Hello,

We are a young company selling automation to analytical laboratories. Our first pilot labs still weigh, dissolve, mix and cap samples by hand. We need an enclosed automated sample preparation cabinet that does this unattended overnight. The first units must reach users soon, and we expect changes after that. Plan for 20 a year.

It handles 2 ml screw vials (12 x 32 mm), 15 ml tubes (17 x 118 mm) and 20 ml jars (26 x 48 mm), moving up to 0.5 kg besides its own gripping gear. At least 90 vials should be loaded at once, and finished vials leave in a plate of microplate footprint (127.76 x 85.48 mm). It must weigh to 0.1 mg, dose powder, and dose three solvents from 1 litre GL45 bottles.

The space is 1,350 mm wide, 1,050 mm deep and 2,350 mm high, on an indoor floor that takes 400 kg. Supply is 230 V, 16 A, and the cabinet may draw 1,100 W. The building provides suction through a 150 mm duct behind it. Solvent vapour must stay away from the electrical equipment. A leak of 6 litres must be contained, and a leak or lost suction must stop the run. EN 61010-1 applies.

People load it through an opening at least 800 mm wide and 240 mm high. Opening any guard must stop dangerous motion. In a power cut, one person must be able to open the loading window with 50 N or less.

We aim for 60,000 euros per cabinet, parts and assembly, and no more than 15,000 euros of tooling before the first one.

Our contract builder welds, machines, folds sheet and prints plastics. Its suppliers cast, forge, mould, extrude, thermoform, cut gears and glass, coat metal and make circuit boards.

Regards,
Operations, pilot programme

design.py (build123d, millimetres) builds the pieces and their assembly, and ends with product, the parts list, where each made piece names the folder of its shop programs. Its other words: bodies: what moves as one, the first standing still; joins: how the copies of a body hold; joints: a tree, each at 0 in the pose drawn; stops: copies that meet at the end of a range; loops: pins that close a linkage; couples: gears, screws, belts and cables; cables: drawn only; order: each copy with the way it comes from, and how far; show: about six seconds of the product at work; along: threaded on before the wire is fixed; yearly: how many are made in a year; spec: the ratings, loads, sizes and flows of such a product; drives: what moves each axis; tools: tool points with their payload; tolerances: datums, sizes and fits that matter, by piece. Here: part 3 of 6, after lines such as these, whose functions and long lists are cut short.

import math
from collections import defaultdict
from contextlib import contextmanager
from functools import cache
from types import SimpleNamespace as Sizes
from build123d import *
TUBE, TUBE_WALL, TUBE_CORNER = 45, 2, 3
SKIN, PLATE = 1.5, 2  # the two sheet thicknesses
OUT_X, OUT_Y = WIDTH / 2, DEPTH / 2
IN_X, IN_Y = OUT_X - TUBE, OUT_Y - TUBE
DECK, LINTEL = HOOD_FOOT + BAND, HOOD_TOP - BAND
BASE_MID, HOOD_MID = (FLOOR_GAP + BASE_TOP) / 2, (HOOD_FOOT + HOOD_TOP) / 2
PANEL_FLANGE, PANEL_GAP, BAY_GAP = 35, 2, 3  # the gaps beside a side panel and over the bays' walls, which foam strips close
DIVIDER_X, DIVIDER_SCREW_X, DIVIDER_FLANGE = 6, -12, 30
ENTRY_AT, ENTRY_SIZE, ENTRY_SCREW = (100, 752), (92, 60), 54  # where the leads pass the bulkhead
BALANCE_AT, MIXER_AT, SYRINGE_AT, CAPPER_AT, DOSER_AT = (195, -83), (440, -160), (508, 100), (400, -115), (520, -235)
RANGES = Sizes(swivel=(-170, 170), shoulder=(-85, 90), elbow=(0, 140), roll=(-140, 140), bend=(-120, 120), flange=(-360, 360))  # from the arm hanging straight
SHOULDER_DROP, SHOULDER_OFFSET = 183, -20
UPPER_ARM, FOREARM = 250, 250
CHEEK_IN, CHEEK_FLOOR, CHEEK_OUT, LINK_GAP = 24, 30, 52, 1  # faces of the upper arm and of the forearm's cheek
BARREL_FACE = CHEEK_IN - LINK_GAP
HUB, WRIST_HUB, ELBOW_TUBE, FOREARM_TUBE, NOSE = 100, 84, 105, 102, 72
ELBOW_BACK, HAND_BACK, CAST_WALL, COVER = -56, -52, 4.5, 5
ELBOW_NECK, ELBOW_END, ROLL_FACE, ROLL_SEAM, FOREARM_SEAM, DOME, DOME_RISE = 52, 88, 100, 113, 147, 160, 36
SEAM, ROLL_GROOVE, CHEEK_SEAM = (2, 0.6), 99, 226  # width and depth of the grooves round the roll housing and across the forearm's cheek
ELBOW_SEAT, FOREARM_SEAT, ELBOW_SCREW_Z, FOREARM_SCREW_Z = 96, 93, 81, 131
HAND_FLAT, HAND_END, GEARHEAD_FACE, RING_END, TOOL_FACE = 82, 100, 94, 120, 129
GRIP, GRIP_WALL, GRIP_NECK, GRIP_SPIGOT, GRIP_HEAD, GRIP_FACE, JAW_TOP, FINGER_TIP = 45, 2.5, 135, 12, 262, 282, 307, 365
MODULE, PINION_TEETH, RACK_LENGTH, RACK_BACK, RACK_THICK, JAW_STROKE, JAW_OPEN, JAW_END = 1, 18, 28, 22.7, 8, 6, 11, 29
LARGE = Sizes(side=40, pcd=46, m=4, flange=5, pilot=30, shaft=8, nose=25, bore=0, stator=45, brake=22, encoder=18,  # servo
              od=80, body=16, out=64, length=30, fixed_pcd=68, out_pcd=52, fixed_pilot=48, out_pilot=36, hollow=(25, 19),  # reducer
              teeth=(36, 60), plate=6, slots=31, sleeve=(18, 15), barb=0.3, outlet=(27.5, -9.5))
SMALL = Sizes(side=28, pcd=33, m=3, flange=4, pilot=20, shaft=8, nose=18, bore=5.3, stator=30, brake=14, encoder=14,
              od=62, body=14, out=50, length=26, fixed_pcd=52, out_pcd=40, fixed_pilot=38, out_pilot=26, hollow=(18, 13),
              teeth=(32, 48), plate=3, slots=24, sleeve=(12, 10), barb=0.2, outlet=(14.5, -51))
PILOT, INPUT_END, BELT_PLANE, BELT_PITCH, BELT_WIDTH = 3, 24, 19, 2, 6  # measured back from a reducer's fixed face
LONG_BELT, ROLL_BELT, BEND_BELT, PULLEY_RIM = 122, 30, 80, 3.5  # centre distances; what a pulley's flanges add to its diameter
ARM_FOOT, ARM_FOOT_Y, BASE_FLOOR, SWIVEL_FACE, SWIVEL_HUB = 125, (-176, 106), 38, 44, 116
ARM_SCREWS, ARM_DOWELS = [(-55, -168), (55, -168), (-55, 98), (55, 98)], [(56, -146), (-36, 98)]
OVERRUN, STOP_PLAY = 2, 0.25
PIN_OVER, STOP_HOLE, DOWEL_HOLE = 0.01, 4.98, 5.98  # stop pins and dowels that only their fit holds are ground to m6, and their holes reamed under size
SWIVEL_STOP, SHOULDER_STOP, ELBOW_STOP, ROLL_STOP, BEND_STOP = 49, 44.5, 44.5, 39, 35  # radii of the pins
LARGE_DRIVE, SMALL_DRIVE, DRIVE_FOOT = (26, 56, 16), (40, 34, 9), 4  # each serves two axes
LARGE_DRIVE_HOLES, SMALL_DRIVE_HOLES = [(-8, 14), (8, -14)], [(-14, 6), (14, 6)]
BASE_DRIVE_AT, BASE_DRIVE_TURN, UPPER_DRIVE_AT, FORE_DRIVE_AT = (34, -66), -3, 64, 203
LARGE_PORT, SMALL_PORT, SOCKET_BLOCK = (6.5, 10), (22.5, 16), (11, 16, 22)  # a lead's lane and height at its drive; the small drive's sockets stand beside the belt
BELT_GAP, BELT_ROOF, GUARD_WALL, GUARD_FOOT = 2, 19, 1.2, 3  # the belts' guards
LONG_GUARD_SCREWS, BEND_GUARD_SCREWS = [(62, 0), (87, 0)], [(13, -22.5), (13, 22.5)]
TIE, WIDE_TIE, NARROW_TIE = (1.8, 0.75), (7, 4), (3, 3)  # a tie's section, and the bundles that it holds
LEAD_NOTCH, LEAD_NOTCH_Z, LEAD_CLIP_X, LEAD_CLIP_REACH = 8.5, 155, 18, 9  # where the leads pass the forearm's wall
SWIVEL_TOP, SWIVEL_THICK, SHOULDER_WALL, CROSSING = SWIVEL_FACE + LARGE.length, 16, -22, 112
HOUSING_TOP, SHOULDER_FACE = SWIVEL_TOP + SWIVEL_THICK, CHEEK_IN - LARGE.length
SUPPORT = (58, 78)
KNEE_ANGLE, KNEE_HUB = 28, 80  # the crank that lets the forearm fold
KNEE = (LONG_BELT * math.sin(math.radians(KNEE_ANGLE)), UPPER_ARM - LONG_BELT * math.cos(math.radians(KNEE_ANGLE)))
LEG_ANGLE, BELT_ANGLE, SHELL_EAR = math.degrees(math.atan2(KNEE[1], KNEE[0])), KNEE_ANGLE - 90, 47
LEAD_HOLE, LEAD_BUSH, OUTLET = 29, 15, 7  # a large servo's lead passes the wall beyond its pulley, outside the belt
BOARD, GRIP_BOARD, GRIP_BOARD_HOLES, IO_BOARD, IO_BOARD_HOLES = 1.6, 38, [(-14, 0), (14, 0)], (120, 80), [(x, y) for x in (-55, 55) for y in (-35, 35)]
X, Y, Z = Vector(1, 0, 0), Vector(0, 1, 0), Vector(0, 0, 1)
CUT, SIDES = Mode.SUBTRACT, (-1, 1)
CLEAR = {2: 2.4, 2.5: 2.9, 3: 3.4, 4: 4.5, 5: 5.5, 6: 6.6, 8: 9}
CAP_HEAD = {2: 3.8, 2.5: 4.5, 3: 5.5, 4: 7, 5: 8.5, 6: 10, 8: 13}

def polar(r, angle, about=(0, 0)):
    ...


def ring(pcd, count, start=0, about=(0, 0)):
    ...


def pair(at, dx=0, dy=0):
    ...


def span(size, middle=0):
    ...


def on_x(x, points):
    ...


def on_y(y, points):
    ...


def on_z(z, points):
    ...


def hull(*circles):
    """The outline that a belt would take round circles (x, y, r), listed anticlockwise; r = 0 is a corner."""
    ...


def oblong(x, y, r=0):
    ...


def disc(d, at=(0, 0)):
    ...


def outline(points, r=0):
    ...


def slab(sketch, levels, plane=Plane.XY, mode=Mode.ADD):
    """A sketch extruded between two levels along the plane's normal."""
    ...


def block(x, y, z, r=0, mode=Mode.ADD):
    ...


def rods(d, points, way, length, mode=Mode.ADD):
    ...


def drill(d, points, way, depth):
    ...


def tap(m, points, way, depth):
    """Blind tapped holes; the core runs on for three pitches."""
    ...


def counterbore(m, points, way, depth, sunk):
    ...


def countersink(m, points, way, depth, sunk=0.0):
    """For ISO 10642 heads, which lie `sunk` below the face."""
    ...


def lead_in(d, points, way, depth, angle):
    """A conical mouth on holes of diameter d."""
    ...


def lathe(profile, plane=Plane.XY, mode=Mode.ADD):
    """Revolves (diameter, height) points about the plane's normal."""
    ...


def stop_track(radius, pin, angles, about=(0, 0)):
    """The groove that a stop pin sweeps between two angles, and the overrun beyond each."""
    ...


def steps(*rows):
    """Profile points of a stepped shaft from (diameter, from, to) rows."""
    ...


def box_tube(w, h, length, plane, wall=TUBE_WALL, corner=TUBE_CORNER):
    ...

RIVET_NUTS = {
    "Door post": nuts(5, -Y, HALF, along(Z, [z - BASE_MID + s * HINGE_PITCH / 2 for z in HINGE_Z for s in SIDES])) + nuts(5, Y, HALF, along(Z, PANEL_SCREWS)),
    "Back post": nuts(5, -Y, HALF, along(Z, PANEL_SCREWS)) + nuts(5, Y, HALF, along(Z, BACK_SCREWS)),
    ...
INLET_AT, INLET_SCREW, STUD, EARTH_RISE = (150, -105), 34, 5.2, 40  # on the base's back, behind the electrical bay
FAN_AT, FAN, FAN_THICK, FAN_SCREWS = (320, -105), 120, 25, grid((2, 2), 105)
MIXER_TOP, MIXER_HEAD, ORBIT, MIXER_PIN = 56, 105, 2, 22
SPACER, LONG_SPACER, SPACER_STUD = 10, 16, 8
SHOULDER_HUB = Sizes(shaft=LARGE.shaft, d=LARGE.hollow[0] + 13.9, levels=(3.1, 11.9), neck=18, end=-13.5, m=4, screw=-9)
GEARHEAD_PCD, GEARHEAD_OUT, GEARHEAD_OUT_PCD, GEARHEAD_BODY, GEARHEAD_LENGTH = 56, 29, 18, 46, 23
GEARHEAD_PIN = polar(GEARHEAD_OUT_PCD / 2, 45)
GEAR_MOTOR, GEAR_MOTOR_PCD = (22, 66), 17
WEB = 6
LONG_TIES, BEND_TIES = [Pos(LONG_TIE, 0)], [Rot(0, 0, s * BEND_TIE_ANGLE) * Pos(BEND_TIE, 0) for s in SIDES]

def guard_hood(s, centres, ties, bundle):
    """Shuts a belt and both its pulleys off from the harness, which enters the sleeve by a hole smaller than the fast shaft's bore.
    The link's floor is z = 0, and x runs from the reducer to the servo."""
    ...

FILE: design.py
def make_belt_guard():
    well = lambda r: hull(*[(*screw, r) for screw in LONG_GUARD_SCREWS])
    with BuildPart() as p:
        guard_hood(LARGE, LONG_BELT, LONG_TIES, WIDE_TIE)
        slab(well(4.5 + GUARD_WALL), (0, BELT_ROOF))  # between the belt's strands
        slab(well(4.5), (GUARD_FOOT, BELT_ROOF + GUARD_WALL), mode=CUT)
        drill(CLEAR[3], on_z(0, LONG_GUARD_SCREWS), Z, GUARD_FOOT)
        block(span(9, polar(LARGE.fixed_pcd / 2, 30)[0]), span(60), (0, 5), mode=CUT)  # clears the reducer's screws
    return p.part


def make_bend_guard():
    """It stands on two feet, and bridges the drive and the motor plate."""
    with BuildPart() as p:
        for x, y in BEND_GUARD_SCREWS:
            slab(hull((0, 0, 7), (x, y, 4)), (0, GUARD_FOOT))
        guard_hood(SMALL, BEND_BELT, BEND_TIES, NARROW_TIE)
        drive = span(SMALL_DRIVE[1] + 1, FOREARM - FORE_DRIVE_AT)
        block(drive, span(60), (0, SMALL_DRIVE[2] + 0.3), mode=CUT)
        block((drive[1], 2 * BEND_BELT), span(60), (0, SMALL.plate + 1.3), mode=CUT)
        drill(CLEAR[3], on_z(0, BEND_GUARD_SCREWS), Z, GUARD_FOOT)
    return p.part


def make_motor_shell():
    with BuildPart() as p:
        with BuildSketch(Plane.XZ) as section:
            Polygon((37, 0), (39.5, 0), (39.5, 15), (26, 32), (25, 94), (0, 94), (0, 91.5), (22.5, 91.5), (23.5, 31), (37, 14), align=None)
            fillet(section.vertices().filter_by(lambda v: v.X > 0 and 0 < v.Y < 40), 10)
            fillet(section.vertices().filter_by(lambda v: v.X > 0 and v.Y > 90), 6)
        revolve()
        for s in SIDES:
            slab(hull((s * 43, 0, 5), (s * SHELL_EAR, 0, 5)), (0, 3))
        drill(CLEAR[3], on_z(0, pair((0, 0), SHELL_EAR)), Z, 3)
    return p.part


# ---------------------------------------------------------------- base and turntable
def base_outline(wall=0):
    y = ARM_FOOT_Y[0] + 21
    return hull((0, 0, SWIVEL_HUB / 2 - wall), (-28, y, 21 - wall), (28, y, 21 - wall))


SOCKET_Z, BASE_SHELL_TURN, SWIVEL_PIN, TRACK_DEPTH = 24, 35, polar(SWIVEL_STOP, 180), 3.5
HATCH_SCREWS = pair((0, -120), 57) + pair((0, 45), 52)
BASE_DRIVE_SCREWS = [polar(x, BASE_DRIVE_TURN, polar(y, BASE_DRIVE_TURN - 90, BASE_DRIVE_AT)) for x, y in LARGE_DRIVE_HOLES]


def make_arm_base():
    with BuildPart() as p:
        block(span(ARM_FOOT + 3), (ARM_FOOT_Y[0] - 2, ARM_FOOT_Y[1] + 2), (0, 10), 9)
        slab(base_outline(), (10, SWIVEL_FACE))
        lathe(steps((SWIVEL_HUB - 1, SWIVEL_FACE, SWIVEL_TOP - LINK_GAP), (LARGE.od + 2, SWIVEL_TOP - LINK_GAP, SWIVEL_FACE)))
        slab(stop_track(SWIVEL_STOP, 6, [180 + a for a in RANGES.swivel]), (SWIVEL_TOP - LINK_GAP - 6, SWIVEL_TOP), mode=CUT)
        slab(base_outline(5), (0, BASE_FLOOR), mode=CUT)
        drill(LARGE.fixed_pilot + 0.04, [(0, 0, BASE_FLOOR)], Z, WEB)
        drill(CLEAR[4], on_z(BASE_FLOOR, ring(LARGE.fixed_pcd, 6)), Z, WEB)
        motor = (0, -LONG_BELT)
        drill(32, on_z(BASE_FLOOR, [motor]), Z, WEB)
        drill(LEAD_BUSH, [(0, -LEAD_HOLE - LONG_BELT, BASE_FLOOR)], Z, WEB)
        drill(4, on_z(BASE_FLOOR, pair(motor, LARGE.slots)), Z, WEB)
        drill(3, on_z(BASE_FLOOR, ring(2 * SHELL_EAR, 2, BASE_SHELL_TURN - 90, motor)), Z, WEB)
        drill(3, on_z(BASE_FLOOR, BASE_DRIVE_SCREWS + [(0, -x) for x, _ in LONG_GUARD_SCREWS]), Z, WEB)
        drill(6, on_z(0, ARM_SCREWS), Z, 10)
        drill(DOWEL_HOLE, on_z(0, ARM_DOWELS), Z, 10)
        drill(4, on_z(0, HATCH_SCREWS), Z, 10)
        drill(20, [(0, ARM_FOOT_Y[0], SOCKET_Z)], Y, 8)
    return p.part


HOUSING_SCREWS, SUPPORT_SCREWS = [(x, y) for x in (-12, 13) for y in (-46, 46)], [(y, SWIVEL_TOP + SWIVEL_THICK / 2) for y in (-24, -12, 0, 12)]
HOUSING_DOWELS, SUPPORT_FLOAT = pair((0, 0), 0, 46), 0.4


def make_swivel_flange():
    with BuildPart() as p:
        slab(hull((0, 0, SWIVEL_HUB / 2 - 0.5), (SUPPORT[0] - 5, -30, 5), (SUPPORT[0] - 5, 20, 5)), (SWIVEL_TOP, HOUSING_TOP))
        drill(LARGE.out_pilot + 0.04, [(0, 0, SWIVEL_TOP)], Z, PILOT)
        drill(LARGE.sleeve[0], [(0, 0, SWIVEL_TOP)], Z, WEB)
        drill(LARGE.out, [(0, 0, SWIVEL_TOP + WEB)], Z, SWIVEL_THICK)
        drill(CLEAR[4], on_z(SWIVEL_TOP, ring(LARGE.out_pcd, 6)), Z, WEB)
        counterbore(5, on_z(SWIVEL_TOP, HOUSING_SCREWS), Z, SWIVEL_THICK, 6)
        drill(DOWEL_HOLE, on_z(SWIVEL_TOP, [SWIVEL_PIN]), Z, SWIVEL_THICK)
        drill(6, on_z(SWIVEL_TOP, HOUSING_DOWELS), Z, SWIVEL_THICK)  # H7: the housing's blind holes keep these dowels in
        tap(5, on_x(SUPPORT[0], SUPPORT_SCREWS), -X, 12)
    return p.part


SHOULDER_AT, SHELL_SCREWS = (SHOULDER_OFFSET, SHOULDER_DROP), [(y, HOUSING_TOP + 20) for y in (-34, 34)]
KEY_HOLE = (SHOULDER_FACE + SHOULDER_HUB.screw, SHOULDER_OFFSET, SHOULDER_DROP + HUB / 2)


def housing_outline():
    return hull((*SHOULDER_AT, HUB / 2), (-55, HOUSING_TOP, 0), (53, HOUSING_TOP, 0))


def make_shoulder_housing():
    with BuildPart() as p:
        slab(housing_outline(), (SHOULDER_WALL, BARREL_FACE), Plane.YZ)
        drill(LARGE.od + 6, on_x(BARREL_FACE, [SHOULDER_AT]), -X, BARREL_FACE - SHOULDER_FACE)
        drill(LARGE.fixed_pilot + 0.04, on_x(SHOULDER_FACE, [SHOULDER_AT]), -X, PILOT + 0.2)
        drill(LARGE.pilot + 0.04, on_x(SHOULDER_FACE, [SHOULDER_AT]), -X, 20)
        drill(CLEAR[4], on_x(SHOULDER_FACE, ring(LARGE.fixed_pcd, 6, 0, SHOULDER_AT)), -X, 20)
        tap(4, on_x(SHOULDER_WALL, ring(LARGE.pcd, 2, 45, SHOULDER_AT)), X, 8.5)
        slab(oblong(span(52), (HOUSING_TOP - 20, CROSSING + 20), 9), (SHOULDER_WALL, 14), Plane.YZ, CUT)  # the harness turns here
        drill(LARGE.sleeve[0], [(BARREL_FACE, 0, CROSSING)], -X, 10)
        tap(5, on_z(HOUSING_TOP, HOUSING_SCREWS), Z, 12)
        drill(6, on_z(HOUSING_TOP, HOUSING_DOWELS), Z, 12)
        tap(3, on_x(SHOULDER_WALL, SHELL_SCREWS), X, 7)
        drill(5, [KEY_HOLE], -Z, 8)  # the wave hub's set screw and its key pass here; a set screw plugs it
        drill(4.2, [KEY_HOLE], -Z, HUB / 2)
        slab(stop_track(SHOULDER_STOP, 5, [LEG_ANGLE + a for a in RANGES.shoulder], SHOULDER_AT), (BARREL_FACE - TRACK_DEPTH, BARREL_FACE), Plane.YZ, CUT)
    return p.part


CAN_END, CAN = -114, 84


def make_shoulder_shell():
    plane = Plane.YZ.shift_origin((0, *SHOULDER_AT))
    with BuildPart() as p:
        slab(housing_outline(), (SHOULDER_WALL - 3, SHOULDER_WALL), Plane.YZ)
        lathe([(0, SHOULDER_WALL - 3), (HUB - 1, SHOULDER_WALL - 3), (CAN + 3, -75), (CAN, CAN_END), (0, CAN_END)], plane)
        lathe([(0, SHOULDER_WALL), (HUB - 7, SHOULDER_WALL), (CAN - 2, -75), (CAN - 5, CAN_END + 6), (0, CAN_END + 6)], plane, CUT)
        slab(oblong(span(12), (CROSSING - 2, CROSSING + 27)), (SHOULDER_WALL - 10, SHOULDER_WALL), Plane.YZ)  # tunnel for the servo's lead
        slab(oblong(span(7), (CROSSING, CROSSING + 36)), (SHOULDER_WALL - 8, SHOULDER_WALL), Plane.YZ, CUT)
        drill(CLEAR[3], on_x(SHOULDER_WALL, SHELL_SCREWS), -X, 3)
        drill(2.3, on_x(CAN_END, ring(60, 2, 0, SHOULDER_AT)), X, 6)
    return p.part

def cover(sketch, face, way, screws, hollow=None):
    """A round-edged lid on the link face x = `face`, standing out toward `way`."""
    top = face + way * COVER
    lid = slab(sketch, (face, top), Plane.YZ, Mode.PRIVATE)
    add(lid.solid().fillet(COVER - 1, lid.faces().sort_by(Axis.X)[0 if way < 0 else -1].edges()))
    if hollow:
        slab(hollow, (face, top - way * 2), Plane.YZ, CUT)
    countersink(3, on_x(top, screws), -way * X, COVER, 0.2)


def make_shoulder_cap():
    with BuildPart() as p:
        cover(disc(CAN), CAN_END, -1, [], disc(50))
        drill(3.2, on_x(CAN_END, ring(60, 2)), -X, COVER)
        drill(6.2, on_x(CAN_END - 2.5, ring(60, 2)), -X, COVER)
    return p.part


def support_outline():
    return hull((*SHOULDER_AT, 26), (-27, SWIVEL_TOP + 5, 5), (15, SWIVEL_TOP + 5, 5))


def support_channel():
    return hull((*SHOULDER_AT, 14), (0, CROSSING, 11))


BEARING_SEAT = 32.02  # bearing 6804, G7: its outer ring floats, as the reducer alone locates the axis
SUPPORT_COVER_SCREWS = [(-20, SWIVEL_TOP + 26), (SHOULDER_OFFSET, SHOULDER_DROP + 19)]


def make_side_support():
    """It has no dowels and floats on its screws: the bearing centres it on the reducer's axis while the shoulder is swung, and then the screws are tightened."""
    with BuildPart() as p:
        slab(support_outline(), SUPPORT, Plane.YZ)
        drill(BEARING_SEAT, on_x(SUPPORT[0], [SHOULDER_AT]), X, 8)
        lead_in(BEARING_SEAT, on_x(SUPPORT[0], [SHOULDER_AT]), X, 0.3, 45)
        drill(26, on_x(SUPPORT[0], [SHOULDER_AT]), X, 10)
        drill(LARGE.sleeve[0] + 2 * SUPPORT_FLOAT, [(SUPPORT[0], 0, CROSSING)], X, 10)
        slab(support_channel(), (SUPPORT[0] + 10, SUPPORT[1]), Plane.YZ, CUT)
        counterbore(5, on_x(SUPPORT[1], SUPPORT_SCREWS), -X, 20, 10)
        drill(5 + 2 * SUPPORT_FLOAT, on_x(SUPPORT[1], SUPPORT_SCREWS), -X, 20)
        tap(3, on_x(SUPPORT[1], SUPPORT_COVER_SCREWS), -X, 7)
    return p.part


def make_support_cover():
    with BuildPart() as p:
        cover(support_outline(), SUPPORT[1], 1, SUPPORT_COVER_SCREWS, support_channel())
    return p.part


# ---------------------------------------------------------------- upper arm
JOURNAL, JOURNAL_SCREWS = 84, [polar(38, LEG_ANGLE + a) for a in (-150, -90, 90, 150)]
ELBOW_AT, NECK, KNEE_LEAD = (0, UPPER_ARM), 56, polar(LEAD_HOLE, BELT_ANGLE, KNEE)
ARM_COVER_SCREWS = [polar(38, LEG_ANGLE + s * 90, polar(85, LEG_ANGLE)) for s in SIDES] + [polar(44, a, ELBOW_AT) for a in (0, 118, 236)]
ARM_PINS = [polar(SHOULDER_STOP, LEG_ANGLE), polar(ELBOW_STOP, BELT_ANGLE, ELBOW_AT)]
UPPER_DRIVE_SCREWS = [polar(x, LEG_ANGLE - 90, polar(UPPER_DRIVE_AT + y, LEG_ANGLE)) for x, y in LARGE_DRIVE_HOLES]


def upper_arm_outline():
    with BuildSketch() as s:
        add(hull((0, 0, HUB / 2), (*KNEE, KNEE_HUB / 2)))
        add(hull((*KNEE, NECK / 2), (*ELBOW_AT, NECK / 2)))
        add(disc(HUB, ELBOW_AT))
        neck = Axis((*KNEE, 0), Vector(ELBOW_AT) - Vector(KNEE))
        fillet(s.vertices().filter_by(lambda v: abs((Vector(v) - neck.position).cross(neck.direction).length - NECK / 2) < 0.01), 14)
    return s.sketch


def upper_arm_pocket():
    with BuildSketch() as s:
        add(hull((0, 0, 33), (*KNEE, 26)))
        add(hull((*KNEE, 23), (*ELBOW_AT, 23)))
        add(disc(78, ELBOW_AT))
        add(disc(LEAD_BUSH + 7, KNEE_LEAD))
    return s.sketch


def make_upper_arm():
    with BuildPart() as p:
        slab(upper_arm_outline(), (CHEEK_IN, CHEEK_OUT), Plane.YZ)
        fillet(p.faces().sort_by(Axis.X)[0].edges(), 4)
        slab(upper_arm_pocket(), (CHEEK_FLOOR, CHEEK_OUT), Plane.YZ, CUT)
        drill(LARGE.out_pilot + 0.04, [(CHEEK_IN, 0, 0)], X, PILOT)
        drill(CLEAR[4], on_x(CHEEK_IN, ring(LARGE.out_pcd, 6) + ring(LARGE.fixed_pcd, 6, 0, ELBOW_AT)), X, WEB)
        drill(LARGE.fixed_pilot + 0.04, on_x(CHEEK_IN, [ELBOW_AT]), X, WEB)
        drill(32, on_x(CHEEK_IN, [KNEE]), X, WEB)
        drill(LEAD_BUSH, on_x(CHEEK_IN, [KNEE_LEAD]), X, WEB)
        drill(3, on_x(CHEEK_IN, [polar(x, BELT_ANGLE, ELBOW_AT) for x, _ in LONG_GUARD_SCREWS]), X, WEB)
        tap(4, on_x(CHEEK_IN, ring(2 * LARGE.slots, 2, BELT_ANGLE + 90, KNEE)), X, 8)
        tap(3, on_x(CHEEK_IN, [polar(SHELL_EAR, BELT_ANGLE, KNEE)]), X, 7)
        drill(3, on_x(CHEEK_IN, [polar(-SHELL_EAR, BELT_ANGLE, KNEE), *UPPER_DRIVE_SCREWS]), X, WEB)
        drill(STOP_HOLE, on_x(CHEEK_IN, ARM_PINS), X, WEB)
        tap(3, on_x(CHEEK_OUT, JOURNAL_SCREWS + ARM_COVER_SCREWS), -X, 8)
    return p.part


def make_upper_arm_cover():
    with BuildPart() as p:
        cover(upper_arm_outline(), CHEEK_OUT, 1, ARM_COVER_SCREWS, upper_arm_pocket())
        drill(JOURNAL + 1, [(CHEEK_OUT, 0, 0)], X, COVER)
        slab(outline([polar(HUB, LEG_ANGLE + a) for a in (90, 180, 270)]), (CHEEK_OUT, CHEEK_OUT + COVER), Plane.YZ, CUT)  # a fork: it lifts off past the side support
    return p.part


def make_journal():
    """The hollow stub that runs in the side support."""
    face, seat = CHEEK_OUT, SUPPORT[0]
    with BuildPart() as p:
        lathe([*steps((65.95, face - 3, face), (JOURNAL, face, face + 4), (23, face + 4, seat)), (20.01, seat), (20.01, seat + 6.5), (19, seat + 7),
               (15, seat + 7), (15, face + 1), (19, face - 1), (56, face - 1), (56, face - 3)])
        countersink(3, on_z(face + 4, JOURNAL_SCREWS), -Z, 4, 0.2)
    return p.part


# ---------------------------------------------------------------- elbow, forearm and hand: sand castings parted on y = 0
# Each skin takes the stock of its machined faces, and each room is the core; seats are machined from there.
STOCK = 2.5
ELBOW_COVER_SCREWS, ELBOW_MOUTH, ELBOW_SPIGOT, ELBOW_STEP = ring(80, 3, 30), 70, 14, ELBOW_NECK + 2.5
FOREARM_CLOCK, FOREARM_PLUG, FOREARM_PLUG_Z = 15, polar(FOREARM_TUBE / 2, 115), 142
ELBOW_RADIALS, FOREARM_RADIALS = ring(ELBOW_TUBE, 4, 45), ring(FOREARM_TUBE, 4, FOREARM_CLOCK)
ELBOW_WEB, HAND_WEB = CHEEK_IN - LARGE.length, CHEEK_IN - SMALL.length


def elbow_outline():
    return hull((0, 0, HUB / 2), (22, 46, 10), (0, 47.5, 10), (-22, 46, 10))


def elbow_skin(stock=0):
    with BuildPart() as p:
        slab(elbow_outline(), (ELBOW_BACK - stock, BARREL_FACE + stock), Plane.YZ)
        with BuildSketch(Plane.XZ) as section:
            Polygon((0, ELBOW_NECK - 1), (ELBOW_TUBE / 2, ELBOW_NECK + 2), (ELBOW_TUBE / 2, ELBOW_END + stock), (0, ELBOW_END + stock), align=None)
            fillet(section.vertices().group_by(Axis.X)[-1].sort_by(Axis.Y)[0], 4)
        revolve()
    return p.part


def core(sketch, levels, plane=Plane.YZ):
    """A part of a core, with the radius that the casting wants in its corners."""
    body = slab(sketch, levels, plane, Mode.PRIVATE).solid()
    add(body.fillet(3, [edge for face in body.faces().filter_by(plane) for edge in face.edges()]))


def elbow_room(past=5):
    with BuildPart() as p:
        core(oblong((-46, ELBOW_WEB - WEB - 2), span(48), 10), (0, 68), Plane.XY)
        core(oblong((-30, BARREL_FACE - 6), span(44), 4), (32.5, 68), Plane.XY)
        core(disc(ELBOW_SEAT - 1), (58, 75), Plane.XY)
        core(disc(ELBOW_SEAT - 2 * STOCK), (66, ELBOW_END + past + 4), Plane.XY)
        core(disc(HUB - 10), (ELBOW_BACK + 6, ELBOW_WEB - WEB - 2))
        core(disc(ELBOW_MOUTH), (ELBOW_BACK - past - 4, ELBOW_BACK + 12))
        core(disc(LARGE.od + 4 - 2 * STOCK), (ELBOW_WEB + STOCK, BARREL_FACE + past + 4))
    return p.part


def barrel_seats(s, web):
    """What a barrel needs to sit on its reducer's output at x = `web`."""
    drill(s.od + 4, [(web, 0, 0)], X, 40)
    drill(s.out_pcd + 2 * s.m + 2, [(web - WEB, 0, 0)], -X, 3)
    drill(s.out_pilot + 0.04, [(web, 0, 0)], -X, PILOT)
    drill(s.sleeve[0], [(web, 0, 0)], -X, WEB)
    drill(CLEAR[s.m], on_x(web, ring(s.out_pcd, 6)), -X, WEB)


def radial(points, z):
    """Each point of a ring at height z, with the way in to the axis."""
    return [((x, y, z), -Vector(x, y).normalized()) for x, y in points]


def elbow_track():
    return stop_track(ELBOW_STOP, 5, [BELT_ANGLE - a for a in RANGES.elbow])


def make_elbow():
    with BuildPart() as p:
        add(elbow_skin())
        add(elbow_room(), mode=CUT)
        block((BARREL_FACE, 60), span(120), (0, ELBOW_STEP), mode=CUT)
        barrel_seats(LARGE, ELBOW_WEB)
        slab(elbow_track(), (BARREL_FACE - TRACK_DEPTH, BARREL_FACE), Plane.YZ, CUT)
        drill(ELBOW_SEAT, [(0, 0, ELBOW_END)], -Z, ELBOW_SPIGOT + 3)
        drill(3, on_x(ELBOW_BACK, ELBOW_COVER_SCREWS), X, 6)
        for at, way in radial(ELBOW_RADIALS, ELBOW_SCREW_Z):
            countersink(3, [at], way, 6, 0.3)
    return p.part


def make_elbow_cover():
    with BuildPart() as p:
        cover(elbow_outline(), ELBOW_BACK, -1, ELBOW_COVER_SCREWS, disc(ELBOW_MOUTH - 2))
    return p.part


ROLL_POSTS, ROLL_PIN = pair((-ROLL_BELT, 0), 0, SMALL.slots), polar(ROLL_STOP, 180)
ROLL_STOPS = [polar(ROLL_STOP, s * (180 - RANGES.roll[1] - OVERRUN - 2 * math.degrees(math.asin(3 / ROLL_STOP)))) for s in SIDES]


def make_roll_housing():
    spigot, pilot, tip = ELBOW_SEAT - 0.05, SMALL.fixed_pilot + 0.04, ELBOW_END - ELBOW_SPIGOT
    with BuildPart() as p:
        lathe([(spigot - 1, tip), (spigot, tip + 0.5), (spigot, ELBOW_END), (ELBOW_TUBE - 1.6, ELBOW_END), (ELBOW_TUBE, ELBOW_END + 0.8),
               (ELBOW_TUBE, ROLL_SEAM - 1), (ELBOW_TUBE - 2, ROLL_SEAM), *steps((ELBOW_TUBE - 8, ROLL_SEAM, ROLL_FACE)),
               (pilot + 1, ROLL_FACE), (pilot, ROLL_FACE - 0.5), (pilot, ROLL_FACE - WEB), *steps((88, ROLL_FACE - WEB, tip))])
        lathe(steps((ELBOW_TUBE, *span(SEAM[0], ROLL_GROOVE)), (ELBOW_TUBE - 2 * SEAM[1], *span(-SEAM[0], ROLL_GROOVE))), mode=CUT)
        drill(CLEAR[3], on_z(ROLL_FACE, ring(SMALL.fixed_pcd, 6) + ROLL_POSTS), -Z, WEB)
        drill(DOWEL_HOLE, on_z(ROLL_FACE, ROLL_STOPS), -Z, WEB)
        for at, way in radial(ELBOW_RADIALS, ELBOW_SCREW_Z):
            drill(3, [at], way, 10)
    return p.part


ROLL_OUT, LEAD_CLIP_AT = ROLL_FACE + SMALL.length, (LEAD_CLIP_X, SMALL_PORT[0] + LEAD_CLIP_REACH)


def make_roll_flange():
    d, top, pilot = FOREARM_SEAT - 0.05, ROLL_OUT + 10, SMALL.out_pilot + 0.04
    with BuildPart() as p:
        lathe([(d, ROLL_OUT), (d, top - 0.5), (d - 1, top), *steps((66, top, ROLL_OUT + WEB), (SMALL.sleeve[0], ROLL_OUT + WEB, ROLL_OUT + PILOT)),
               (pilot, ROLL_OUT + PILOT), (pilot, ROLL_OUT + 0.5), (pilot + 1, ROLL_OUT)])
        drill(CLEAR[3], on_z(ROLL_OUT, ring(SMALL.out_pcd, 6)), Z, WEB)
        drill(DOWEL_HOLE, on_z(ROLL_OUT, [ROLL_PIN]), Z, top - ROLL_OUT)
        drill(3, on_z(ROLL_OUT, [LEAD_CLIP_AT]), Z, top - ROLL_OUT)
        for at, way in radial(ring(d, 4, FOREARM_CLOCK), FOREARM_SCREW_Z):
            tap(3, [at], way, 7.5)
    return p.part


WRIST_AT, BEND_SERVO, ROOT = (0, FOREARM), FOREARM - BEND_BELT, (141, 60)  # ROOT: centre and radius of the flare into the cheek
FOREARM_COVER_SCREWS, FOREARM_START = [(-34, 212), (34, 212), (0, FOREARM + 36.5)], ROLL_SEAM + LINK_GAP
BEND_PIN = polar(BEND_STOP, -90, WRIST_AT)


def cheek_outline(inset=0):
    return hull((*WRIST_AT, WRIST_HUB / 2 - inset), (-20, 161, 16 - inset), (0, 160, 16 - inset), (20, 161, 16 - inset))


def cheek_pocket(stock=0):
    with BuildSketch() as s:
        add(disc(64 - 2 * stock, WRIST_AT))
        add(oblong(span(62 - 2 * stock), span(44 - 2 * stock, BEND_SERVO), 14 - stock))
        add(oblong(span(58 - 2 * stock), (BEND_SERVO, FOREARM)))
    return s.sketch


def servo_way():
    """The leads go through it with their plugs on, and lie in its two notches once the bend servo is in."""
    with BuildSketch() as s:
        add(disc(41, (0, BEND_SERVO)))
        for side in SIDES:
            add(hull((0, BEND_SERVO, LEAD_NOTCH / 2), (side * SMALL_PORT[0], LEAD_NOTCH_Z, LEAD_NOTCH / 2)))
    return s.sketch


def dome(inset, *below):
    """The forearm's rounded end, on (radius, z) points that lead up to it."""
    knee, crown = (FOREARM_TUBE / 2 - inset, DOME + 14 - 0.54 * inset), (18 - 0.3 * inset, DOME + DOME_RISE - inset)
    with BuildSketch() as section:
        Polygon((0, below[0][1]), *below, knee, crown, (0, crown[1]), align=None)
        fillet(section.vertices().filter_by(lambda v: v.X > 0 and v.Y > DOME), 25 - inset)
    revolve(Plane.XZ * section.sketch, Axis.Z)


def forearm_skin(stock=0):
    with BuildPart() as p:
        lathe([(0, -6), (92, -6), *steps((2 * ROOT[1], CHEEK_IN - 5, CHEEK_IN + 1)), (0, CHEEK_IN + 1)], Plane.YZ.shift_origin((0, 0, ROOT[0])))
        rods(400, [(CHEEK_IN - stock, 0, FOREARM)], X, CHEEK_OUT - CHEEK_IN + 2 * stock)
        slab(cheek_outline(), (-10, 60), Plane.YZ, Mode.INTERSECT)
        with BuildSketch(Plane.YZ):
            add(oblong(span(HUB), span(SEAM[0], CHEEK_SEAM)))
            add(cheek_outline(SEAM[1]), mode=CUT)
        extrude(amount=CHEEK_OUT + stock, mode=CUT)
        r = FOREARM_TUBE / 2
        dome(0, (r, FOREARM_START - stock), (r, FOREARM_SEAM - 1.2), (r - 0.7, FOREARM_SEAM), (r, FOREARM_SEAM + 1.2))
    return p.part


def forearm_room(past=5):
    with BuildPart() as p:
        bore = FOREARM_SEAT / 2 - STOCK
        dome(CAST_WALL, (bore, FOREARM_START - past), (bore, 141), (FOREARM_TUBE / 2 - CAST_WALL, 147))
        slab(oblong((CHEEK_IN, 60), (140, 200), 3), span(120), Plane.XZ, CUT)
        rods(41 - 2 * STOCK, [(0, 0, BEND_SERVO)], X, CHEEK_FLOOR + 5)
        slab(cheek_pocket(STOCK), (CHEEK_FLOOR + STOCK, CHEEK_OUT + past), Plane.YZ)
    return p.part


def make_forearm():
    with BuildPart() as p:
        add(forearm_skin())
        add(forearm_room(), mode=CUT)
        drill(FOREARM_SEAT, [(0, 0, FOREARM_START)], Z, ROLL_OUT + 10 - FOREARM_START)
        slab(cheek_pocket(), (CHEEK_FLOOR, CHEEK_OUT), Plane.YZ, CUT)
        slab(servo_way(), (CHEEK_FLOOR - 18, CHEEK_FLOOR), Plane.YZ, CUT)
        drill(SMALL.fixed_pilot + 0.04, on_x(CHEEK_IN, [WRIST_AT]), X, WEB)
        drill(CLEAR[3], on_x(CHEEK_IN, ring(SMALL.fixed_pcd, 6, 0, WRIST_AT)), X, WEB)
        drill(3, on_x(CHEEK_FLOOR, pair((0, BEND_SERVO), SMALL.slots)), -X, WEB + 2)
        drill(3, [(CHEEK_FLOOR, x, FORE_DRIVE_AT + y) for x, y in SMALL_DRIVE_HOLES], -X, WEB)
        drill(3, [(CHEEK_FLOOR, y, FOREARM - x) for x, y in BEND_GUARD_SCREWS], -X, WEB)
        drill(STOP_HOLE, on_x(CHEEK_IN, [BEND_PIN]), X, WEB)
        tap(3, on_x(CHEEK_OUT, FOREARM_COVER_SCREWS), -X, 8)
        for at, way in radial(FOREARM_RADIALS, FOREARM_SCREW_Z):
            countersink(3, [at], way, 6, 0.3)
        for at, way in radial([FOREARM_PLUG], FOREARM_PLUG_Z):
            drill(5, [at], way, 9)  # a set screw plugs it
    return p.part


def make_forearm_cover():
    with BuildPart() as p:
        cover(cheek_outline(), CHEEK_OUT, 1, FOREARM_COVER_SCREWS, cheek_pocket())
    return p.part


HAND_COVER_SCREWS, HAND_MOUTH = ring(65, 3, 30), 54


def hand_outline(inset=0):
    return hull((0, 0, WRIST_HUB / 2 - inset), (0, 52, 16 - inset))


def hand_skin(stock=0):
    with BuildPart() as p:
        slab(hand_outline(), (HAND_BACK - stock, BARREL_FACE + stock + 20), Plane.YZ)
        rods(NOSE, [(0, 0, 10)], Z, HAND_END + stock - 10)
        block((BARREL_FACE + stock, 60), span(100), (-50, HAND_FLAT - stock), mode=CUT)  # this flat passes the forearm's cheek
    return p.part


def hand_room(past=5):
    with BuildPart() as p:
        core(disc(NOSE - 2 * CAST_WALL), (29, HAND_END - 10), Plane.XY)
        slab(oblong((BARREL_FACE - CAST_WALL, 60), (0, HAND_FLAT + 4), 3), span(100), Plane.XZ, CUT)
        core(disc(GEARHEAD_BODY - 2 * STOCK), (HAND_END - 16, HAND_END + past + 4), Plane.XY)
        core(hand_outline(CAST_WALL), (HAND_BACK + 6, HAND_WEB - WEB - 2))
        core(disc(HAND_MOUTH), (HAND_BACK - past - 4, HAND_BACK + 12))
        core(disc(SMALL.od + 4 - 2 * STOCK), (HAND_WEB + STOCK, BARREL_FACE + past + 4))
    return p.part


def hand_track():
    return stop_track(BEND_STOP, 5, [-90 - a for a in RANGES.bend])


def make_hand():
    with BuildPart() as p:
        add(hand_skin())
        add(hand_room(), mode=CUT)
        barrel_seats(SMALL, HAND_WEB)
        slab(hand_track(), (BARREL_FACE - TRACK_DEPTH, BARREL_FACE), Plane.YZ, CUT)
        drill(GEARHEAD_BODY, [(0, 0, HAND_END)], -Z, 11)
        drill(3, on_z(HAND_END, ring(GEARHEAD_PCD, 4, 45)), -Z, 11)
        drill(3, on_x(HAND_BACK, HAND_COVER_SCREWS), X, 6)
    return p.part


def make_hand_cover():
    with BuildPart() as p:
        cover(hand_outline(), HAND_BACK, -1, HAND_COVER_SCREWS, disc(HAND_MOUTH - 2))
    return p.part


SEAL = (42, 32, 4)


def make_wrist_ring():
    with BuildPart() as p:
        lathe([(NOSE - 1.6, HAND_END + 0.3), (NOSE, HAND_END + 1.1), (NOSE, RING_END - 3), (NOSE - 6, RING_END), (SEAL[0] + 1, RING_END), (SEAL[0], RING_END - 0.5),
               (SEAL[0], RING_END - 5.5), *steps((GEARHEAD_BODY + 0.05, RING_END - 5.5, HAND_END + 5), (65, HAND_END + 5, HAND_END + 0.3))])
        counterbore(3, on_z(RING_END, ring(GEARHEAD_PCD, 4, 45)), -Z, 16, 7)
    return p.part


TOOL_PCD, TOOL_RIM, TOOL_PILOT, TOOL_PIN = 40, 50, 25, (20, 0)  # ISO 9409-1-40-4-M6
TOOL_SEAT, TOOL_RECESS, TOOL_COLLAR, TOOL_SUNK = GEARHEAD_FACE + GEARHEAD_LENGTH, TOOL_FACE - 4, 1.5, 3.2
CLOCK_HOLE, CLOCK_PROUD = 2.97, 3.5  # the flange's ISO 2338 3 h8 pin is pressed into it, and slides into the gearhead's 3 H7 hole, short of its floor
TOOL_SOCKET = GEARHEAD_OUT + 0.06  # centres the flange on the gearhead, with room for the pin's position
ADAPTER_TOP, ADAPTER_WELL = GRIP_NECK + GRIP_SPIGOT, 6


def make_tool_flange():
    with BuildPart() as p:
        skirt, collar, back = TOOL_SEAT - 2, TOOL_RECESS - TOOL_COLLAR, RING_END + 1
        lathe([(SEAL[1] - 1, skirt), (SEAL[1], skirt + 0.5), (SEAL[1], back), *steps((TOOL_RIM, back, TOOL_FACE - 0.5)), (TOOL_RIM - 1, TOOL_FACE), (TOOL_PILOT + 1, TOOL_FACE),
               *steps((TOOL_PILOT, TOOL_FACE - 0.5, TOOL_RECESS), (10, TOOL_RECESS, collar), (7, collar, TOOL_SEAT), (TOOL_SOCKET, TOOL_SEAT, skirt))])
        counterbore(3, on_z(TOOL_RECESS, ring(GEARHEAD_OUT_PCD, 4)), -Z, TOOL_RECESS - TOOL_SEAT, TOOL_SUNK)
        drill(CLOCK_HOLE, on_z(TOOL_RECESS, [GEARHEAD_PIN]), -Z, TOOL_RECESS - TOOL_SEAT)
        drill(6, on_z(TOOL_FACE, [*ring(TOOL_PCD, 4, 45), TOOL_PIN]), -Z, TOOL_FACE - back)
    return p.part


def make_tool_sleeve():
    """Carries the liner that keeps the gripper's lead off the servo's hollow shaft; its collar lies between the flange and the adapter."""
    collar, end = TOOL_RECESS - TOOL_COLLAR, ADAPTER_TOP - ADAPTER_WELL + 1
    with BuildPart() as p:
        lathe(steps((6.9, TOOL_SEAT + 0.2, collar), (9.8, collar, TOOL_RECESS), (6.9, TOOL_RECESS, end), (4.5, end, TOOL_SEAT + 0.2)))
    return p.part


# ---------------------------------------------------------------- gripper
FINGER_FOOT, FINGER_WIDTH, PAD, VEE, VEE_ANGLE = 6, 12, (1, 14), 7, 120  # PAD: thickness and length; VEE: width of the groove
GRIP_BORE, RACK_FLOOR, MOTOR_FLOOR = GRIP - 2 * GRIP_WALL - 0.2, GRIP_FACE - RACK_THICK, 3
GRIP_SCREW_Z = (GRIP_NECK + GRIP_SPIGOT / 2, GRIP_HEAD - GRIP_SPIGOT / 2)
PITCH_RADIUS = MODULE * PINION_TEETH / 2
RACK_TIP, RACK_LEVELS, PINION_FOOT = PITCH_RADIUS - MODULE, (RACK_FLOOR + 0.3, GRIP_FACE - 0.3), RACK_FLOOR - 6.5
RAIL, CARRIAGE, RAIL_Y, RAIL_SEAT = (44, 7, 4.8), (30.8, 17, 8), 10, GRIP_FACE + 4  # MGN7H
RAIL_SCREWS, CARRIAGE_SCREWS = [(x, RAIL_Y) for x in (-15, 0, 15)], [(x, RAIL_Y + y) for x in (-6.5, 6.5) for y in (-6, 6)]
JAW_PLATE, JAW_LEG, JAW_SUNK, RAIL_SUNK = (RAIL_SEAT + CARRIAGE[2], RAIL_SEAT + CARRIAGE[2] + 6), (20, 4), 2.1, 2.3
KEEPER_SCREWS, RACK_SCREWS, FINGER_SCREWS = pair((0, 0), 16), pair((0, RACK_FLOOR + RACK_THICK / 2), 5), pair((JAW_END - 6, 0), 0, 3)


def make_gripper_adapter():
    with BuildPart() as p:
        rods(TOOL_PILOT - 0.03, [(0, 0, TOOL_FACE)], -Z, TOOL_FACE - TOOL_RECESS - 0.2)
        block(span(GRIP), span(GRIP), (TOOL_FACE, GRIP_NECK), 3)
        block(span(GRIP_BORE), span(GRIP_BORE), (GRIP_NECK, ADAPTER_TOP), 2)
        for x, y in ring(TOOL_PCD, 4, 45):
            block((x - math.copysign(5.5, x), 3 * x), (y - math.copysign(5.5, y), 3 * y), (GRIP_NECK, ADAPTER_TOP), 5.5, CUT)
        drill(CLEAR[6], on_z(GRIP_NECK, ring(TOOL_PCD, 4, 45)), -Z, GRIP_NECK - TOOL_FACE)
        slab(hull((TOOL_PIN[0] - 0.5, 0, 3.01), (GRIP, 0, 3.01)), (TOOL_FACE, TOOL_FACE + 4.5), mode=CUT)  # the flange's pin clocks the gripper
        drill(7, [(0, 0, ADAPTER_TOP)], -Z, ADAPTER_TOP - TOOL_RECESS)
        drill(16, [(0, 0, ADAPTER_TOP)], -Z, ADAPTER_WELL)  # the lead's wires fan out to their plug here
        tap(3, on_z(ADAPTER_TOP, GRIP_BOARD_HOLES), -Z, SPACER_STUD + 0.5)
        for s in SIDES:
            tap(3, [(0, s * GRIP_BORE / 2, GRIP_SCREW_Z[0])], -s * Y, 7)
    return p.part


def make_gripper_tube():
    with BuildPart() as p:
        middle = (GRIP_NECK + GRIP_HEAD) / 2
        box_tube(GRIP, GRIP, GRIP_HEAD - GRIP_NECK, Plane.XY.offset(middle), GRIP_WALL)
        for s in SIDES:
            countersink(3, [(0, s * GRIP / 2, z) for z in GRIP_SCREW_Z], -s * Y, GRIP_WALL)
    return p.part


def make_gripper_head():
    with BuildPart() as p:
        block(span(GRIP_BORE), span(GRIP_BORE), (GRIP_HEAD - GRIP_SPIGOT, GRIP_HEAD), 2)
        block(span(GRIP), span(GRIP), (GRIP_HEAD, GRIP_FACE), 3)
        drill(GEAR_MOTOR[0] + 0.5, [(0, 0, GRIP_HEAD)], -Z, GRIP_SPIGOT)
        drill(10.1, [(0, 0, GRIP_HEAD)], Z, MOTOR_FLOOR)
        drill(22.5, [(0, 0, GRIP_HEAD + MOTOR_FLOOR)], Z, 20)
        drill(CLEAR[2], on_z(GRIP_HEAD, ring(GEAR_MOTOR_PCD, 2, 90)), Z, MOTOR_FLOOR)
        tap(3, on_z(GRIP_FACE, KEEPER_SCREWS), -Z, 7)
        drill(4.2, [(0, 0, PINION_FOOT + 3)], X, GRIP)  # for the key of the pinion's set screw
        for s in SIDES:
            block(span(RACK_LENGTH + 2 * JAW_STROKE), (s * (RACK_TIP - 0.5), s * GRIP), (RACK_FLOOR, GRIP_FACE), 1.5, CUT)
            drill(3, [(0, s * GRIP_BORE / 2, GRIP_SCREW_Z[1])], -s * Y, 10)
    return p.part


def make_pinion():
    base, tip, root = PITCH_RADIUS * math.cos(math.radians(20)), PITCH_RADIUS + MODULE, PITCH_RADIUS - 1.25 * MODULE
    involute = lambda r: math.degrees(math.sqrt(r * r - base * base) / base - math.acos(base / r))
    half = lambda r: 90 / PINION_TEETH - math.degrees(0.04 / PITCH_RADIUS) + involute(PITCH_RADIUS) - involute(r)
    radii = [base + (tip - base) * k / 4 for k in range(5)]
    with BuildPart() as p:
        with BuildSketch(Plane.XY.offset(RACK_FLOOR + 0.5)):
            with BuildLine():
                for a in [360 * k / PINION_TEETH for k in range(PINION_TEETH)]:
                    for s in SIDES:
                        Line(polar(root, a + s * half(base)), polar(base, a + s * half(base)))
                        Spline([polar(r, a + s * half(r)) for r in radii])
                    RadiusArc(polar(tip, a - half(tip)), polar(tip, a + half(tip)), -tip)
                    RadiusArc(polar(root, a + half(base)), polar(root, a + 360 / PINION_TEETH - half(base)), -root)
            make_face()
        extrude(amount=RACK_THICK - 1)
        rods(14, [(0, 0, PINION_FOOT)], Z, 7)
        drill(6, [(0, 0, PINION_FOOT)], Z, 15)
        drill(3, [(0, 0, PINION_FOOT + 3)], X, 8)
    return p.part


def make_rack():
    """It hangs on its jaw, and touches only the pinion and the ends of its pocket."""
    slope, pitch = math.tan(math.radians(20)), math.pi * MODULE
    with BuildPart() as p:
        block(span(RACK_LENGTH), (RACK_TIP, RACK_BACK), RACK_LEVELS, 1.6)
        for x in [(k + 0.5) * pitch for k in range(-4, 4)]:
            gap = [(x + s * (pitch / 4 - depth * slope), PITCH_RADIUS + depth) for s, depth in ((-1, -2), (1, -2), (1, 1.25), (-1, 1.25))]
            slab(outline(gap), RACK_LEVELS, mode=CUT)
        tap(3, on_y(RACK_BACK, RACK_SCREWS), -Y, 7)
    return p.part


def make_keeper():
    """Closes the gears' pocket, and carries a rail for each jaw."""
    with BuildPart() as p:
        block(span(GRIP), span(GRIP - 1), (GRIP_FACE, RAIL_SEAT), 3)
        countersink(3, on_z(RAIL_SEAT, KEEPER_SCREWS), -Z, RAIL_SEAT - GRIP_FACE)
        drill(2, [(x, s * y, GRIP_FACE) for x, y in RAIL_SCREWS for s in SIDES], Z, RAIL_SEAT - GRIP_FACE)
    return p.part


def rail_section(play=0):
    half = [(RAIL[1] / 2 + play - groove, RAIL_SEAT + z) for groove, z in ((0, 0), (0, 2.7), (0.6, 3.3), (0, 3.9), (0, RAIL[2] + play))]
    return outline([(RAIL_Y + y, z) for y, z in half] + [(RAIL_Y - y, z) for y, z in half[::-1]])


def make_jaw_rail():
    with BuildPart() as p:
        slab(rail_section(), span(RAIL[0]), Plane.YZ)
        drill(CLEAR[2], on_z(RAIL_SEAT, RAIL_SCREWS), Z, RAIL[2])
        drill(4.2, on_z(RAIL_SEAT + RAIL[2], RAIL_SCREWS), -Z, RAIL_SUNK)
    return p.part


def make_jaw_carriage():  # its balls aren't drawn
    with BuildPart() as p:
        block(span(CARRIAGE[0]), span(CARRIAGE[1], RAIL_Y), (RAIL_SEAT + 1.5, JAW_PLATE[0]))
        slab(rail_section(0.04), span(RAIL[0]), Plane.YZ, CUT)
        drill(2, on_z(JAW_PLATE[0], CARRIAGE_SCREWS), -Z, 2.5)
    return p.part


def make_jaw():
    """A plate on the carriage, a leg down to the rack, and a seat for the finger, which passes over the other jaw's plate."""
    half, back, seat = JAW_LEG[0] / 2, RACK_BACK + JAW_LEG[1], FINGER_WIDTH / 2 + 3
    with BuildPart() as p:
        slab(outline([(-half, 0.5), (JAW_END, 0.5), (JAW_END, seat), (half, back), (-half, back)]), JAW_PLATE)
        block(span(JAW_LEG[0]), (RACK_BACK, back), (RACK_FLOOR - 1, JAW_PLATE[0]))
        block((JAW_OPEN, JAW_END), span(2 * seat), (JAW_PLATE[1], JAW_TOP + 1))
        block((JAW_OPEN, JAW_END), (-seat, 0.5), (JAW_PLATE[1], JAW_PLATE[1] + 0.5), mode=CUT)
        block((JAW_OPEN, JAW_END), span(FINGER_WIDTH + 0.12), (JAW_TOP, JAW_TOP + 1), mode=CUT)
        counterbore(2, on_z(JAW_PLATE[1], CARRIAGE_SCREWS), -Z, JAW_PLATE[1] - JAW_PLATE[0], JAW_SUNK)
        countersink(3, on_y(back, RACK_SCREWS), -Y, JAW_LEG[1])
        tap(3, on_z(JAW_TOP, FINGER_SCREWS), -Z, 7)
    return p.part


def vee_face(x):
    """Across a gripping face at x: two lands, and the groove that centres a cap between them."""
    return [(x, -FINGER_WIDTH / 2), (x, -VEE / 2), (x + VEE / 2 / math.tan(math.radians(VEE_ANGLE / 2)), 0), (x, VEE / 2), (x, FINGER_WIDTH / 2)]


def make_finger():
    """Its tip is thin enough to pass between the caps in the rack."""
    foot, root, tip = JAW_TOP + FINGER_FOOT, JAW_OPEN + 7, JAW_OPEN + 4.5
    with BuildPart() as p:
        with BuildSketch(Plane.XZ) as side:
            Polygon((JAW_OPEN, JAW_TOP), (JAW_END, JAW_TOP), (JAW_END, foot), (root, foot), (tip, FINGER_TIP - PAD[1] - 6), (tip, FINGER_TIP), (JAW_OPEN, FINGER_TIP), align=None)
            fillet(side.vertices().sort_by_distance((root, foot, 0))[0], 2)
        extrude(amount=FINGER_WIDTH / 2, both=True)
        slab(outline(vee_face(JAW_OPEN)[1:4]), (JAW_TOP, FINGER_TIP), mode=CUT)
        drill(CLEAR[3], on_z(JAW_TOP, FINGER_SCREWS), Z, FINGER_FOOT)
    return p.part


def make_finger_pad():
    """The pads open from 8 to 32. Pressed with 37 N, a pair holds a vial at any slant against 0.27 N m, where a cap takes 0.18."""
    with BuildPart() as p:
        slab(outline(vee_face(JAW_OPEN) + vee_face(JAW_OPEN - PAD[0])[::-1]), (FINGER_TIP - PAD[1], FINGER_TIP))
    return p.part


# ---------------------------------------------------------------- standard parts
@cache
def screw(standard, m, length):
    d, high = {"ISO4762": (CAP_HEAD[m], m), "ISO7380": (1.9 * m, 0.55 * m), "ISO10642": (2.24 * m, 0), "ISO4026": (m, 0)}[standard]
    head = {"ISO4762": [(m, 0), (d, 0), (d, 0.9 * high), (0.9 * d, high)], "ISO7380": [(m, 0), (d, 0), (d, 0.15 * high), (0.8 * d, 0.65 * high), (0.6 * m + 0.8, high)],
            "ISO10642": [(m, -0.62 * m), (d, 0)], "ISO4026": [(m, 0)]}[standard]
    with BuildPart() as p:
        lathe([(0, -length), (0.77 * m, -length), (m, 0.12 * m - length), *head, (0, high)])
        with BuildSketch(Plane.XY.offset(high)):
            RegularPolygon((0.4 if standard == "ISO4762" else 0.25 if standard == "ISO4026" else 0.3) * m, 6, major_radius=False)
        extrude(amount=-0.45 * m, mode=CUT)
    return p.part


def make_tapping_screw():
    with BuildPart() as p:
        lathe([(0, -9.5), (0.6, -9.5), (2.9, -7.2), (2.9, 0), (5.5, 0), (5.5, 1.4), (3.6, 2.4), (0, 2.4)])
    return p.part


def make_nut(m, flats, high):
    with BuildPart() as p:
        with BuildSketch():
            RegularPolygon(flats / 2, 6, major_radius=False)
            Circle(m / 2, mode=CUT)
        extrude(amount=high)
    return p.part


def make_dowel(d, length):
    with BuildPart() as p:
        lathe([(0, 0), (0.8 * d, 0), (d, 0.1 * d), (d, length - 0.1 * d), (0.8 * d, length), (0, length)])
    return p.part

# ---------------------------------------------------------------- assembly: every copy, its body and its way in, in the order of work
places, bodies, joins, order = defaultdict(list), defaultdict(list, frame=[]), [], []
benches, fasteners, bushes = [order], {}, {}
HERE = Location()


def at(origin, z=Z, x=None):
    return Plane(origin, x_dir=x, z_dir=z).location


def spot(frame, point=(0, 0, 0)):
    return (frame * Pos(*point)).position


def toward(frame, way):
    return spot(frame, way) - frame.position


def copy_of(piece, place, body="frame"):
    places[piece].append(place)
    bodies[body].append(name := f"{piece}-{len(places[piece])}")
    return name


def step(names, way, travel):
    benches[-1].append({"put": names, "path": way} if isinstance(way, list) else {"put": names, "from": way, "travel": travel})
    return names


def fit(piece, where, way=Z, travel=80, body="frame", join=None):
    """Copies of a piece that come from `way` (or along a list of moves); join: (the copy that they are joined to, how)."""
    names = step([copy_of(piece, place, body) for place in (where if isinstance(where, list) else [where])], way, travel)
    joins.extend([name, *join] for name in names if join)
    return names


def fit_unit(parts, way, travel=80):
    """The parts (piece, place, body) of one bought unit."""
    return step([copy_of(*part) for part in parts], way, travel)


def screws(kind, m, length, points, way, frame=HERE, body="frame", travel=0, beyond=()):
    """Screws driven along `way`; beyond: the rest of their way, where they are brought into a closed room.
    Cap screws are class 12.9 and steel button screws 10.9, and every screw in the arm and under the mixer gets thread-locking compound."""
    standard = {"Cap": "ISO4762", "Button": "ISO7380", "Steel button": "ISO7380", "Flat": "ISO10642", "Set": "ISO4026"}[kind]
    fasteners[piece := f"{kind} screw M{m}x{length}"] = {"bought": f"{standard} M{m}x{length}", "finish": "zinc steel" if kind in ("Cap", "Steel button") else "stainless steel"}
    out, travel = toward(frame, -way), travel or length + 2
    return fit(piece, [frame * at(p, -way) for p in points], [out * travel, *beyond] if beyond else out, travel, body)


@contextmanager
def bench(name, way, travel=80):
    """What is fitted inside is built aside, and then goes in as one."""
    benches.append([])
    yield
    work = benches.pop()
    benches[-1].append({"group": name, "steps": work})
    step(["@" + name], way, travel)


def weld(names, *others):
    joins.extend([name, other, "weld"] for name in names for other in others)


def welded(piece, where, to, way=Z, travel=120):
    names = fit(piece, where, way, travel)
    weld(names, *to)
    return names


def set_rivet_nuts(*pieces):
    for piece in pieces:
        for k, place in enumerate(places[piece]):
            for m, face in dict.fromkeys((m, tuple(face)) for m, _, face in RIVET_NUTS[piece]):
                seats = [place * at(p, face) for size, p, way in RIVET_NUTS[piece] if (size, tuple(way)) == (m, face)]
                fit(f"Rivet nut M{m}", seats, toward(place, face), 14, join=(f"{piece}-{k + 1}", "crimp"))


def fit_lug(x, z):
    """A frame's own earth: the knurled rivet nut bites into bare steel."""
    fit("Earth lug", lug := at((x, IN_Y, z), -Y, X), -Y, 20)
    screws("Button", 5, 12, [(0, 0, 2)], -Z, lug)


def fit_bush(d, length, seats, host, body="frame"):
    bushes[piece := f"Cable bush {d}x{length}"] = {"bought": f"cable bush {d} x {length}", "finish": "black plastic", "material": "PA6"}
    fit(piece, seats, toward(seats[0], Z), length + 3, body, (host, "press"))  # it snaps in; its barbs aren't drawn


CORNERS = [(sx, sy) for sy in SIDES for sx in SIDES]
HALF_TURN, ROLLED = Rot(0, 0, 180), Rot(0, 180, 0)
FRONT = at((0, -OUT_Y, 0), -Y, X)  # x to the right, y up, z toward the viewer
BACK = at((0, OUT_Y, 0), Y, -X)
INLET, FAN_PLACE = BACK * Pos(INLET_AT[0], BASE_MID + INLET_AT[1], SKIN), BACK * Pos(FAN_AT[0], BASE_MID + FAN_AT[1], 0)
ENTRY = at((DIVIDER_X, *ENTRY_AT), X, Y)
MIXER_PLACE = Pos(MIXER_AT[0] + ORBIT, MIXER_AT[1], DECK)


def fit_side_panel(piece, s, y, z, opening):
    place = at((s * OUT_X, y, z), -s * X, -s * Y)
    with bench(f"{piece} {s}", s * X):
        panel = fit(piece, place)[0]
        for end in SIDES:
            fit("Panel seal", place * at((end * (opening / 2 - PANEL_GAP), 0, TUBE / 2), end * X, end * -Z), toward(place, end * X), 10, join=(panel, "glue"))
